We need a yellow reducer fitting for our fibre raceway, to take patch cords from a 100 mm run down to a 50 mm drop above data-centre racks. Installers work with cords that already have connectors on and are often live, so nothing can be threaded through. They must be able to lay cords in from above, get at them later by hand, and keep falling dirt out. It should close with under 50 N and open with a 15 to 30 N pull, on the bench or in the duct. Allow for 120 cords of 2 mm filling no more than a quarter of the opening. Nothing they bear on may be sharp or bend them tighter than 30 mm.

It plugs into our existing joiners, whose stops are 78 mm apart. Outside it's a U, 102 mm wide at one end and 51 at the other, centred, undersides level, sides upright within 0.2. Rims sit at about 103 and 55 mm. The joiners have R4 inside corners, swallow 17 and 9 mm of length, and their sides stand 90 and 46 mm high. Three lugs per joiner need slots: 44 x 7 mm in floor and sides, 12.5 from the large end, side ones centred 63 up; at the small end 27 x 4 in the floor and 29 x 4 in the sides, 6.5 from the end, 28 up. The next covers stop 6 mm short of our large end and 2 mm short of the small one; leave gaps of 3 mm at most. Runs sit side by side, so stay within 5 mm of the duct's outline.

It must hold a 50 N pull along the duct, weigh under 100 g, be halogen-free and UL 94 V-0, and live indoors at 0 to 55 °C. We'll sell 20,000 a year and want to make it for about €2.50, tooling spread over five years. We're a general plastics and metal shop: CNC, sheet metal, printing, extrusion, thermoforming and moulding presses, with the usual toolmakers, resin merchants and hardware distributors.

---

## What the cords and joiners fix

The joiners settle most of the outside. They swallow 17 and 9 mm of the 78 mm length, which leaves 52 mm for each side to move in by 25.5 mm. The top must fall by about 48 mm, and may use more length, as it lies above the joiners' sides. The floor stays level.

The load cases are:

- a 50 N pull along the duct, possibly carried by one lug;
- a hand opening and closing the fitting over live cords;
- cords pressing sideways on the curves.

120 cords of 2 mm take 120 × 3.14 = 377 mm². A small mouth of about 45.1 × 53.7 mm is only 16% full, so the walls there can be thick enough to house a catch.

## Getting connected cords inside

| Choice | Option | Verdict |
|---|---|---|
| Access | Closed funnel | Loses: connectors must be threaded |
| | Channel with hinged lid | Loses: the rims curve in plan and in height, so only the short level ends offer a straight hinge line |
| | Channel with lift-off cover | Chosen |
| Catch | Screws or side toggles | Lose: screws need a tool; a toggle and its finger gap use up the 5 mm at the side |
| | Barbs on the cover's skirts, gripping the walls outside | Lose: fingers that grip the skirts to lift them press the barbs in |
| | Channel walls as springs | Lose: a joiner stiffens the walls, so the force changes once fitted |
| | Separate hooks inside the walls | Chosen |

## Sweeping the walls at 30 mm

A straight taper would put a corner at each end of the slope, so each wall is an S of two arcs. Inside, the half width goes from 22.6 to 47.6 mm. Two arcs of about 30 mm need some 49 mm of run for that step, which fits in the 52 mm.

The bore opens upward by 0.5° so that the mould's core can leave. This draft tightens the arc at the waist by 103 × tan 0.5° = 0.9 mm at full height. I therefore draw it at 31 mm on the floor, and it stays above 30 mm everywhere. The other arc starts at 30 mm and grows. The floor thickens from 1.5 to 3 mm through two 30 mm arcs.

## The roof's throat

The cover must fall much further than the walls move in, and cords that are pulled taut press on its underside. Both arcs there are 30 mm and meet at 75°, as at 85° they would fall 60 × (1 − cos 85°) = 55 mm and not 47.8 mm. This takes 60 × tan 37.5° + 47.8 ÷ tan 75° = 58.8 mm of run. Arcs of 21.3 and 26 mm, joined at 85°, would need 11.3 mm less and keep 22 mm of level rim at the large end, but they would bend cords too tightly. As drawn, 12 mm stays level there for the 7.5 mm hooks, and the cover's seat has to be tested for rocking.

## Walls that carry the lugs

The slots are given, so wall thickness is what I can choose. The small end's floor slot leaves a strip 4.5 mm deep and 27 mm long, in a floor 1.5 mm thick. If that strip takes the whole pull, spread along it, with its ends free to turn:

50 × 27 / 8 ÷ (1.5 × 4.5² / 6) = 33 MPa

The resin yields at about 55 MPa. The strips at the side slots are 29 mm long, but their walls are 2.71 mm thick at mid-height, so they reach only 20 MPa. Normally three lugs share the load.

The small walls are 2.95 mm at the floor and 2.5 mm at the rim. The large walls are 3.4 and 2.5 mm. All of them have to house a hook. The roof goes from 1.3 to 2 mm. Thinning the walls, floor and roof toward the small end saves resin and mass.

## Four hooks that are the springs

At each corner the wall stands between the cover's skirt and a hook. The hook's barb snaps outward into a window. A pad on the wall, 0.25 mm proud, nearly fills the gap to the skirt, so the wall is backed and the hook does the bending.

Each hook tapers from 7.5 × 1.1 mm, sunk 0.8 mm into the roof, to 3 × 0.9 mm, and its barb reaches 0.55 mm past the wall's inner face. The ramp for closing is at 30° and the back for opening at 40°. The shut hook stays bent by 0.15 mm, so the back draws the roof down and stops rattle.

All four hooks lie flush in recesses, which leave 1.2 mm of wall. Small walls of 1.7 mm would be too thin for that: their hooks would stand 0.15 + 1.1 = 1.25 mm into the bore, and cords would bend tightly over their edges. So the small walls are 1.25 mm thicker all the way up from the floor, as a thicker rim alone would trap the mould's core. The extra thickness fades out along the S, as if it ended after 26 mm, and adds about 2 × 1.25 × 26 × 54 = 3,500 mm³, or 4 g. The small recesses leave only about 1 mm of the level rim there at its full width, which the test for rocking has to cover.

With a rigid root and no taper the strain would be 1.5 × 1.08 × 0.55 / 6.9² = 1.9%. The taper and the turning of the roof lower this, and I estimate about 1%. I estimate 15 N at each end to close and 22 N to pull straight off, or half that to peel one end up. All these figures need testing.

## Closing the gaps

The skirts hang 10.5 and 6.3 mm below the cover's top. Their edges at 94.5 and 50.2 mm clear the joiners' sides. The cover is 82 mm long and runs 4 mm past the body at the large end, toward the next cover.

The roof rests only on the two level parts of the rim. Along the S it clears the rim by 0.25 mm lengthwise, so it cannot rock there.

## Two moulds, one resin

Over five years we make 100,000 sets, so each €10,000 of tooling adds €0.10 to a set. Moulding looks the likeliest way to the €2.50 aim, which is still to be costed. Printing ties up a machine for far too long per set. Thermoforming needs trimming and cannot form the barbs. At an estimated 40 s a shot, 20,000 bodies take about 220 hours a year, so one cavity is enough.

PVC would pass the flame test but contains halogen. A halogen-free PC-ABS V0 is stiff and softens well above 55 °C. The grade must be listed V-0 at 0.9 mm or less, for the hook tips.

| Piece | Material | Process | What it asks of the shape |
|---|---|---|---|
| Body | PC-ABS V0, yellow | Injection moulding, one cavity, two side slides | Bore drafted 0.5°; the slides allow upright outsides and form side slots, windows and pads; sprue under the floor |
| Cover | PC-ABS V0, yellow | Injection moulding, one cavity, a forked slide at each end | Skirts drafted 1°; slides free the barbs; gate on the large end face |

The only thing we buy is pre-coloured resin. There are no screws, springs or hinge pins.

## From press to rack

1. Mould both pieces, cut the gates, scrape the inner edges of the side slots and check for flash where cords lie.
2. Gauge the body's two ends in master joiners.
3. Stand the body on its floor, lower the cover and press until four catches click.
4. On site, clip the body into both joiners, lift the cover, lay the cords and press it on again.

## Check against the brief

| Target | Verdict |
|---|---|
| Joiner sizes, 78 mm between stops | Met as drawn: 78 mm long, 102 and 51 mm wide, rims at 103 and 55.2 mm, slots as given, corners R4.5; the 0.2 mm on the sides is to be gauged on mouldings |
| Gaps to next covers, 3 mm at most | Met: 2 mm at the roof, about 2.5 mm at the skirts' lower ends |
| Within 5 mm of the duct's outline | Met: 1.7 mm at each side, 2 mm on top |
| 120 cords, a quarter full at most | Met: 377 ÷ (45.1 × 53.7) = 16% |
| 30 mm bend radius | Met for a cord on one face: at least 30 mm on walls and floor, 30 mm at the roof's throat and brow, and all four hooks lie flush; **missed** for a cord pulled into the upper corner, where throat and waist bend it together to about 30 ÷ √2 = 21 mm; both need arcs of about 42 mm, or must bend it one after the other, and if 78 mm is too short for that, the buyer must be asked for more length |
| No sharp edges | **Missed** in places: the body's rims, mouths and floor slots are rounded, but the inner edges of the side slots, windows and hook recesses and the roof's end edges are square; the moulds must round the recesses and the roof's ends, and a scraper the side slots, at some cost in labour; the windows must stay crisp, as the barbs hold on their inner edges and the shut hooks cover them |
| Cords laid in from above, reached by hand, dirt kept out | Met for falling dirt: the whole top lifts off, and the skirts overlap the walls by 5 mm at the small end and 8.5 mm at the large; the 2 mm gaps to the next covers stay open, and it is no seal |
| Close under 50 N, open at 15 to 30 N | To be tested for a straight push and pull, with estimates of 30 and 22 N; **missed** if one end is peeled up first, at about 11 N; hooks stiffer by 15/11 would give 15 N peeled but 30 N straight, with no room for scatter, so the buyer must say which pull counts |
| 50 N pull | To be tested; 33 MPa in the worst strip, at the small end's floor slot |
| Under 100 g | Met: about 85 g |
| Halogen-free, V-0, 0 to 55 °C | Halogen met by choice of grade; temperature not shown, as heat lowers the yield and relaxes the hooks that stay bent: the lug strip and the catches have to be worked out with the grade's data at 55 °C, then tested warm; V-0 to be confirmed by a listing at 0.9 mm or less |
| About €2.50 | Not costed: mould quotes, resin, press time and scraping have to be added up before release; served by two one-cavity moulds, one resin and moulded-in springs |

Other weak spots: the cover sits on short level rims and may rock, and the small end's walls can still bend with the cover off, so they should not be leaned on or pinched.

The model below has neither the rounded recesses and roof ends nor the gentler bend in the upper corners nor stiffer hooks yet. The misses above hold up its release, as each remedy can alter a mould.

design.py (build123d, millimetres) builds the pieces and their assembly, and ends with product, the parts list, where each made piece names the folder of its shop programs. Its other words: bodies: what moves as one, the first standing still; joins: how the copies of a body hold; joints: a tree, each at 0 in the pose drawn; after: joints that move first; holds_by: the pair that keeps a setting, or hand, or load; stops: copies that meet at the end of a range; order: each copy with the way it comes from, and how far; show: about six seconds of the product at work; stands: false if it is held, hung or bolted down; mounted: what a wall, door or bench holds; comes_out: pulls right out; part_of: the larger machine; limbs: a latch, tab or flap that bends as part of its piece; carries: the load of its use; yearly: how many are made in a year; spec: the ratings, loads, sizes and flows of such a product; tools: tool points with their payload; tolerances: datums, sizes and fits that matter, by piece.

FILE: design.py
"""Fibre raceway reducer, 100 x 100 to 50 x 50 duct, with a snap-on cover. The cords run along y from the small end at y = 0."""

from math import radians, sin, tan

from build123d import *


LENGTH, HEIGHT, SMALL_HEIGHT = 82, 105, 56.5
THIN = 1.3  # the skirts, and the roof at the small end
DRAFT, SKIRT_DRAFT = 0.5, 1  # the bore and the skirts lean by these angles
EDGE = 0.4  # radius on the edges that cords and fingers pass
LEAD_IN = 0.5  # chamfer outside the rim and inside the skirts' edges
RUN_OUT = 30  # outlines run on past the ends, and are trimmed

# Body: its ends are upright outside, and slide into the duct system's own slotted joiners for 4 x 4 in and 2 x 2 in duct
BODY_LENGTH = 78
LARGE_WIDTH, SMALL_WIDTH = 102, 51  # outside, from floor to rim
LARGE_WALL, SMALL_WALL = 3.4, 2.95  # at the floor; the bore's draft thins them toward the rim, where each still houses a hook
LARGE_FLOOR, SMALL_FLOOR = 3, 1.5
CORD_RADIUS = 30  # least bend radius of a patch cord, which the walls keep at every height
WAIST_RADIUS, INNER_WAIST_RADIUS, SIDE_CREST, SIDE_SLOPE = 29, 31, 60, 52
FLOOR_CREST, FLOOR_SLOPE = 37, 5  # the floor thins with the walls toward the small end
CORNER, INNER_CORNER = 4.5, 3
RELIEF_LENGTH, RELIEF_DROP = 4, 0.7  # the rims fall away from the roof at the small mouth
EJECTORS = [(32, 63.5, 12), (20.5, 35, 10), (16.5, 9.5, 4)]  # x, y and diameter of the marks on the floor, mirrored
EJECTOR_RISE = 0.15

# Slots for the joiners' lugs, sized at the outer face
LARGE_SLOT_Y, LARGE_SLOT_Z = BODY_LENGTH - 12.5, 63
LARGE_SLOT, LARGE_SLOT_RADIUS, LARGE_SLOT_LIP = (7, 44), 3, 1  # in the floor, with a round lip, and in both walls
SMALL_SLOT_Y, SMALL_SLOT_Z = 6.5, 28
SMALL_WALL_SLOT, SMALL_FLOOR_SLOT, SMALL_SLOT_RADIUS = (4, 29), (4, 27), 1
SLOT_DRAFT = 1

# Cover
ROOF = 2  # thickness over the brow and the large end
BROW_RADIUS, THROAT_RADIUS, ROOF_CREST, ROOF_SLOPE = CORD_RADIUS + ROOF, CORD_RADIUS - THIN, 66, 75  # the underside keeps CORD_RADIUS in both arcs
LARGE_SKIRT, SMALL_SKIRT = 10.5, 6.3
SKIRT_THROAT, SKIRT_BROW, SKIRT_CREST = 32, 23, 64.5  # radii and crest of the skirts' lower edge
SHOULDER, SEAM_DEPTH, SEAM_STEP = 1.8, 3, 0.15  # a fine step runs along each skirt below the rounded shoulder
PLAY, ROOT = 0.25, 0.25  # gap between skirt and wall, and radius where skirts and hooks meet the roof
END_DRAFT = 3  # the skirts' ends lean with the mould's shut-off

# Catches: at each corner the wall stands between the skirt and a hook, which is the spring and snaps outward into a window.
# The hook's root holds the wall against a squeeze, and a pad on the wall bears on the skirt, so the force is the same in a joiner.
# A straight pull of about 22 N cams all four barbs out, and half of that peels one end up.
SMALL_CATCH_Y = 9  # the window shows the barb just under the skirt
LARGE_CATCH_Y = 71  # behind the skirt; at both ends the hooks are sunk flush in recesses of the walls
WINDOW, WINDOW_RADIUS, WINDOW_DROP = (2.4, 2), 0.3, 6.4  # its top edge lies so far under the rim
HOOK_ROOT, HOOK_TIP = (7.5, 1.1), (3, 0.9)  # length along the cords and thickness; all its edges are round
HOOK_GAP, HOOK_SINK = 0.15, 0.8  # from the wall, and into the roof
BARB_LENGTH, BARB_GRIP, BARB_LAND = 1.2, 0.55, 0.2  # the crest's length, its reach into the window, and its height
BARB_RAMP, BARB_BACK, BARB_END = 30, 40, 60  # its slopes: going on, coming off, and lengthwise, as when one end is peeled up
PRELOAD = 0.15  # the shut hook stays bent by this much, so its back draws the roof onto the rim
PAD, PAD_DROP = (4.5, 4), 2.5  # its size, and its middle under the rim; it takes up the play

LIFT = 60  # the cover is held this high once it is off

LEAN = tan(radians(DRAFT))
LARGE_RIM, SMALL_RIM = HEIGHT - ROOF, SMALL_HEIGHT - THIN
LARGE_EDGE, SMALL_EDGE = HEIGHT - LARGE_SKIRT, SMALL_HEIGHT - SMALL_SKIRT
CATCHES = [Vector(SMALL_WIDTH / 2, SMALL_CATCH_Y, SMALL_RIM), Vector(LARGE_WIDTH / 2, LARGE_CATCH_Y, LARGE_RIM)]  # on the rim's outer edge

# Measured from a catch's place
RIM_WALL = SMALL_WALL - SMALL_RIM * LEAN - HOOK_GAP - HOOK_ROOT[1]  # what the recesses leave of the wall
HOOK_X = -RIM_WALL - HOOK_GAP - HOOK_ROOT[1] / 2
BARB_X = -RIM_WALL - WINDOW_DROP * LEAN + BARB_GRIP
BARB_Z = -WINDOW_DROP - (BARB_GRIP - PRELOAD) / tan(radians(BARB_BACK))
BARB_REACH = BARB_X - HOOK_X
TIP_Z = BARB_Z - BARB_LAND - BARB_REACH / tan(radians(BARB_RAMP))


def ogee(low, high, r_low, r_high, crest, slope):
    """The area under an S-curve: a low land, two arcs with a short straight between them, and a high land that begins at crest."""
    upper = crest - r_high * tan(radians(slope / 2))
    lower = upper - (high - low) / tan(radians(slope))
    start, end = -RUN_OUT, LENGTH + RUN_OUT
    with BuildSketch() as area:
        Polygon((start, 0), (end, 0), (end, high), (upper, high), (lower, low), (start, low), align=None)
        fillet(area.vertices().sort_by_distance((upper, high))[0], r_high)
        fillet(area.vertices().sort_by_distance((lower, low))[0], r_low)
    return area.sketch


def across(profile):
    """A side profile, run across the whole width."""
    with BuildPart() as solid:
        with BuildSketch(Plane.YZ):
            add(profile)
        extrude(amount=LARGE_WIDTH, both=True)
    return solid.part


def funnel(small, large, r_low, r_high, angle=0):
    """The narrowing plan, raised from its half widths at the floor: a positive angle widens it upward."""
    with BuildPart() as solid:
        with BuildSketch(Plane.XY.rotated((0, 0, 90))):
            add(ogee(small, large, r_low, r_high, SIDE_CREST, SIDE_SLOPE))
            mirror(about=Plane.XZ)
        extrude(amount=HEIGHT + ROOF)
        if angle:
            draft(solid.faces().filter_by(Axis.Z, reverse=True).filter_by(Axis.Y, reverse=True), Plane.XY, -angle)
    return solid.part


def side_edges(faces):
    """The edges in which a floor or a roof meets the sides."""
    return faces.edges().filter_by(Axis.X, reverse=True)


def roof_faces(faces):
    return faces.filter_by(lambda face: face.bounding_box().min.Z > SMALL_EDGE)


def under_floor(rise):
    return across(ogee(SMALL_FLOOR + rise, LARGE_FLOOR + rise, CORD_RADIUS, CORD_RADIUS, FLOOR_CREST, FLOOR_SLOPE))


def under_top(depth):
    """All that lies deeper than this under the cover's top face."""
    return across(ogee(SMALL_HEIGHT - depth, HEIGHT - depth, THROAT_RADIUS + depth, BROW_RADIUS - depth, ROOF_CREST, ROOF_SLOPE))


def ceiling(shift):
    """The area under the roof; shift moves the S-curve toward the large end."""
    return ogee(SMALL_RIM, LARGE_RIM, THROAT_RADIUS + THIN, BROW_RADIUS - ROOF, ROOF_CREST + shift, ROOF_SLOPE)


def body_limits():
    """All between the body's end faces and under its rim, which carries the roof on its two lands and clears it between them."""
    with BuildSketch() as profile:
        Polygon((0, 0), (BODY_LENGTH, 0), (BODY_LENGTH, HEIGHT), (RELIEF_LENGTH, HEIGHT), (RELIEF_LENGTH, SMALL_RIM), (0, SMALL_RIM - RELIEF_DROP), align=None)
        add(ceiling(PLAY), mode=Mode.INTERSECT)
    return across(profile.sketch)


def body_plan():
    return funnel(SMALL_WIDTH / 2, LARGE_WIDTH / 2, WAIST_RADIUS, CORD_RADIUS + LARGE_WALL)


def body_outside():
    with BuildPart() as pads:
        for catch in CATCHES:
            with BuildSketch(Plane.YZ.offset(catch.X - PLAY)):
                with Locations((catch.Y, catch.Z - PAD_DROP)):
                    Rectangle(*PAD)
        extrude(amount=2 * PLAY, taper=45)
        mirror(about=Plane.YZ)
    with BuildPart() as solid:
        add(body_plan())
        add(body_limits(), mode=Mode.INTERSECT)
        fillet(side_edges(solid.faces().sort_by(Axis.Z)[:1]), CORNER)
        chamfer(side_edges(roof_faces(solid.faces())), LEAD_IN)
        add(pads.part)
    return solid.part


def body_bore():
    """The room for the cords, less the ejector marks that stand on its floor."""
    with BuildPart() as marks:
        with BuildSketch():
            for x, y, diameter in EJECTORS:
                with Locations((x, y), (-x, y)):
                    Circle(diameter / 2)
        extrude(amount=2 * LARGE_FLOOR)
        add(under_floor(EJECTOR_RISE), mode=Mode.INTERSECT)
    with BuildPart() as solid:
        add(funnel(SMALL_WIDTH / 2 - SMALL_WALL, LARGE_WIDTH / 2 - LARGE_WALL, INNER_WAIST_RADIUS, CORD_RADIUS, DRAFT))
        add(under_floor(0), mode=Mode.SUBTRACT)
        fillet(side_edges(solid.faces().filter_by(lambda face: face.center().Z < 2 * LARGE_FLOOR)), INNER_CORNER)
        add(marks.part, mode=Mode.SUBTRACT)
    return solid.part


def recesses():
    """The hooks' beds in the walls. They narrow downward, and draw the cover lengthwise to its place."""
    top, flared = 1, 0.1  # above the level rim, as the small rim begins to rise beside its hook
    with BuildPart() as cutters:
        for catch in CATCHES:
            for z, length, flare in ((top, HOOK_ROOT[0], EDGE), (flared, HOOK_ROOT[0], EDGE), (flared - EDGE, HOOK_ROOT[0], 0), (TIP_Z - PLAY, HOOK_TIP[0] + 2 * PLAY, 0)):
                with BuildSketch(Plane(catch + (-RIM_WALL + z * LEAN + flare, 0, z))):
                    RectangleRounded(LARGE_WALL, length + 2 * flare, EDGE, align=(Align.MAX, Align.CENTER))
            loft(ruled=True)
        mirror(about=Plane.YZ)
    return cutters.part


def body_room():
    """The bore, the floor slots and all beyond the rims and ends, with every edge that a cord passes rounded."""
    with BuildPart() as solid:
        with Locations((0, LENGTH / 2, 0)):
            Box(2 * LARGE_WIDTH, LENGTH + 3 * RUN_OUT, HEIGHT + RUN_OUT, align=(Align.CENTER, Align.CENTER, Align.MIN))
        add(body_limits(), mode=Mode.SUBTRACT)
        add(body_bore())
        fillet(solid.edges(Select.NEW), EDGE)
        for y, size, radius, lip in ((LARGE_SLOT_Y, LARGE_SLOT, LARGE_SLOT_RADIUS, LARGE_SLOT_LIP), (SMALL_SLOT_Y, SMALL_FLOOR_SLOT, SMALL_SLOT_RADIUS, EDGE)):
            with BuildSketch():
                with Locations((0, y)):
                    RectangleRounded(*size, radius, rotation=90)
            extrude(amount=2 * LARGE_FLOOR, taper=-SLOT_DRAFT)
            fillet(solid.edges(Select.NEW).group_by(Axis.Z)[-1], lip)
        add(recesses())
    return solid.part


def wall_openings():
    """The joiners' slots and the hooks' windows."""
    openings = [(LARGE_WIDTH / 2, LARGE_SLOT_Y, LARGE_SLOT_Z, LARGE_SLOT, LARGE_SLOT_RADIUS), (SMALL_WIDTH / 2, SMALL_SLOT_Y, SMALL_SLOT_Z, SMALL_WALL_SLOT, SMALL_SLOT_RADIUS)]
    openings += [(x, y, z - WINDOW_DROP - WINDOW[1] / 2, WINDOW, WINDOW_RADIUS) for x, y, z in CATCHES]
    with BuildPart() as cutters:
        for x, y, z, size, radius in openings:
            with BuildSketch(Plane.YZ.offset(x + PLAY)):
                with Locations((y, z)):
                    RectangleRounded(*size, radius)
        extrude(amount=-LARGE_WALL - 2 * PLAY, taper=SLOT_DRAFT)
        mirror(about=Plane.YZ)
    return cutters.part


def make_body():
    with BuildPart() as body:
        add(body_outside())
        add(body_room(), mode=Mode.SUBTRACT)
        add(wall_openings(), mode=Mode.SUBTRACT)
    return body.part


def skirts(out):
    """The skirts' plan, so far out from their inner faces. They lean against the walls, and clear the rim by PLAY at both ends."""
    small, large = (PLAY + out + rim * tan(radians(SKIRT_DRAFT)) for rim in (SMALL_RIM, LARGE_RIM))
    return funnel(SMALL_WIDTH / 2 + small, LARGE_WIDTH / 2 + large, WAIST_RADIUS - large, CORD_RADIUS + LARGE_WALL + large, -SKIRT_DRAFT)


def under_skirts(rise):
    return ogee(SMALL_EDGE + rise, LARGE_EDGE + rise, SKIRT_THROAT - rise, SKIRT_BROW + rise, SKIRT_CREST, ROOF_SLOPE)


def cover_limits(rise):
    """All between the cover's end faces that lies more than rise above the skirts' lower edges."""
    lean = tan(radians(END_DRAFT))
    with BuildSketch() as profile:
        Polygon((SMALL_RIM * lean, 0), (LENGTH - LARGE_RIM * lean, 0), (LENGTH, LARGE_RIM), (LENGTH, HEIGHT), (0, HEIGHT), (0, SMALL_RIM), align=None)
        add(under_skirts(rise), mode=Mode.SUBTRACT)
    return across(profile.sketch)


def cover_outside():
    with BuildPart() as below_seam:
        add(skirts(THIN))
        add(under_top(SEAM_DEPTH), mode=Mode.INTERSECT)
    with BuildPart() as solid:
        add(skirts(THIN - SEAM_STEP))
        add(under_top(0), mode=Mode.INTERSECT)
        fillet(side_edges(roof_faces(solid.faces())), SHOULDER)
        add(below_seam.part)
        add(cover_limits(0), mode=Mode.INTERSECT)
        fillet(side_edges(solid.faces().filter_by(lambda face: face.normal_at().Z < -sin(radians(END_DRAFT + 1)))), EDGE)
    return solid.part


def hooks():
    """Four tapered tongues that lie along the walls, each with a barb on its outer side."""
    back, end = (BARB_REACH / tan(radians(angle)) for angle in (BARB_BACK, BARB_END))
    with BuildPart() as barb:
        for x, length, top in ((HOOK_X, BARB_LENGTH + 2 * end, BARB_Z + back), (BARB_X, BARB_LENGTH, BARB_Z)):
            with BuildSketch(Plane.YZ.offset(x)):
                with Locations((0, TIP_Z)):
                    Rectangle(length, top - TIP_Z, align=(Align.CENTER, Align.MIN))
        loft(ruled=True)
    with BuildPart() as hook:
        for z, section in ((HOOK_SINK, HOOK_ROOT), (TIP_Z, HOOK_TIP)):
            with BuildSketch(Plane((HOOK_X, 0, z))):
                SlotOverall(*section, rotation=90)
        loft(ruled=True)
        fillet(hook.edges().group_by(Axis.Z)[0], ROOT)
        add(barb.part)
        split(bisect_by=Plane((HOOK_X, 0, TIP_Z)).rotated((0, BARB_RAMP - 90, 0)))
    with BuildPart() as solid:
        with Locations(*CATCHES):
            add(hook.part)
        mirror(about=Plane.YZ)
    return solid.part


def cover_room():
    """All under the roof and under the skirts' edges."""
    with BuildPart() as solid:
        add(across(ceiling(0)))
        add(skirts(0), mode=Mode.INTERSECT)
        fillet(side_edges(roof_faces(solid.faces())), ROOT)
        add(across(under_skirts(0)))
        chamfer(solid.edges(Select.NEW), LEAD_IN)
    return solid.part


def make_cover():
    with BuildPart() as cover:
        add(cover_outside())
        add(cover_room(), mode=Mode.SUBTRACT)
        add(hooks())
        fillet(cover.edges(Select.NEW), ROOT)
    return cover.part


if __name__ == "__main__":
    assembly = Compound(children=[
        Location() * make_body(),  # Body-1
        Location() * make_cover(),  # Cover-1
    ])

RESIN = {"material": "PC-ABS V0", "finish": "#f2c830 plastic"}
HOOKS = {f"{end} {side} hook": (Vector(way * (catch.X + HOOK_X), catch.Y, catch.Z), way)  # its root, and which way it faces
         for end, catch in zip(("small", "large"), CATCHES) for side, way in (("left", -1), ("right", 1))}
HOOK_BEND = 5  # degrees that take a barb clear of the wall
BENT, FREE = dict.fromkeys(HOOKS, HOOK_BEND), dict.fromkeys(HOOKS, 0)

product = {
    "name": "Fibre raceway reducer, 100 x 100 to 50 x 50",
    "yearly": 20000,
    "pieces": {"Body": {"folder": "body", **RESIN}, "Cover": {"folder": "cover", **RESIN}},
    "bodies": {"body": ["Body-1"], "cover": ["Cover-1"]},
    "joins": [["Cover-1", "Body-1", "snap"]],
    "joints": [{"name": "lift", "type": "slide", "on": "body", "moves": "cover", "at": [0, LENGTH / 2, HEIGHT], "axis": [0, 0, 1],
                "range": [0, LIFT], "comes_out": True, "holds_by": "hand", "after": BENT}],  # the snap holds it shut; a hand holds it once it is off
    "limbs": [{"name": name, "of": "Cover-1", "at": [*root], "axis": [0, way, 0], "range": [0, HOOK_BEND],
               "box": [[*root + (-THIN, -HOOK_ROOT[0] / 2, TIP_Z - PLAY)], [*root + (THIN, HOOK_ROOT[0] / 2, -2 * ROOT)]]} for name, (root, way) in HOOKS.items()],
    "stops": [{"joint": "lift", "at": 0, "between": ["Cover-1", "Body-1"]}],
    "order": [{"put": ["Body-1"]}, {"put": ["Cover-1"], "from": [0, 0, 1], "travel": LIFT}],
    "show": [{"move": BENT, "seconds": 0.3}, {"move": {"lift": LIFT}, "seconds": 2.2}, {"move": {"lift": LIFT}, "seconds": 1},
             {"move": {"lift": 0}, "seconds": 2.2}, {"move": FREE, "seconds": 0.3}],
    "carries": [{"on": ["Body-1"], "newtons": 10}],
    "part_of": "fibre raceway",
    "stands": False, "mounted": ["Body-1"],  # in service it hangs by its slots in two joiners, which are sold apart
    "tolerances": {"Body": {"datums": [[0, FLOOR_CREST / 2, 0], [0, BODY_LENGTH, LARGE_FLOOR / 2]],  # the faces that the joiners take
                            "features": [{"at": [way * width / 2, y, 2 * CORNER], "place": 0.2}
                                         for width, y in ((SMALL_WIDTH, SMALL_SLOT_Y), (LARGE_WIDTH, LARGE_SLOT_Y)) for way in (-1, 1)]}},
    "spec": {
        "size": [105, LENGTH, HEIGHT], "grams": 85,
        "watts": 0, "celsius": [0, 55],
        "loads": [{"on": "Body-1", "newtons": 50, "way": [0, -1, 0], "at": [0, SMALL_SLOT_Y - SMALL_FLOOR_SLOT[0] / 2, SMALL_FLOOR / 2]}],  # a pull on the duct, all on the floor's lug
        "mates": [],
        "swap": {"pull": [0, 0, 1], "grip": "Cover-1", "release": "lift", "tools": False},  # the pull itself bends the hooks and frees the cover; the body leaves once its joiners are unclipped
    },
}
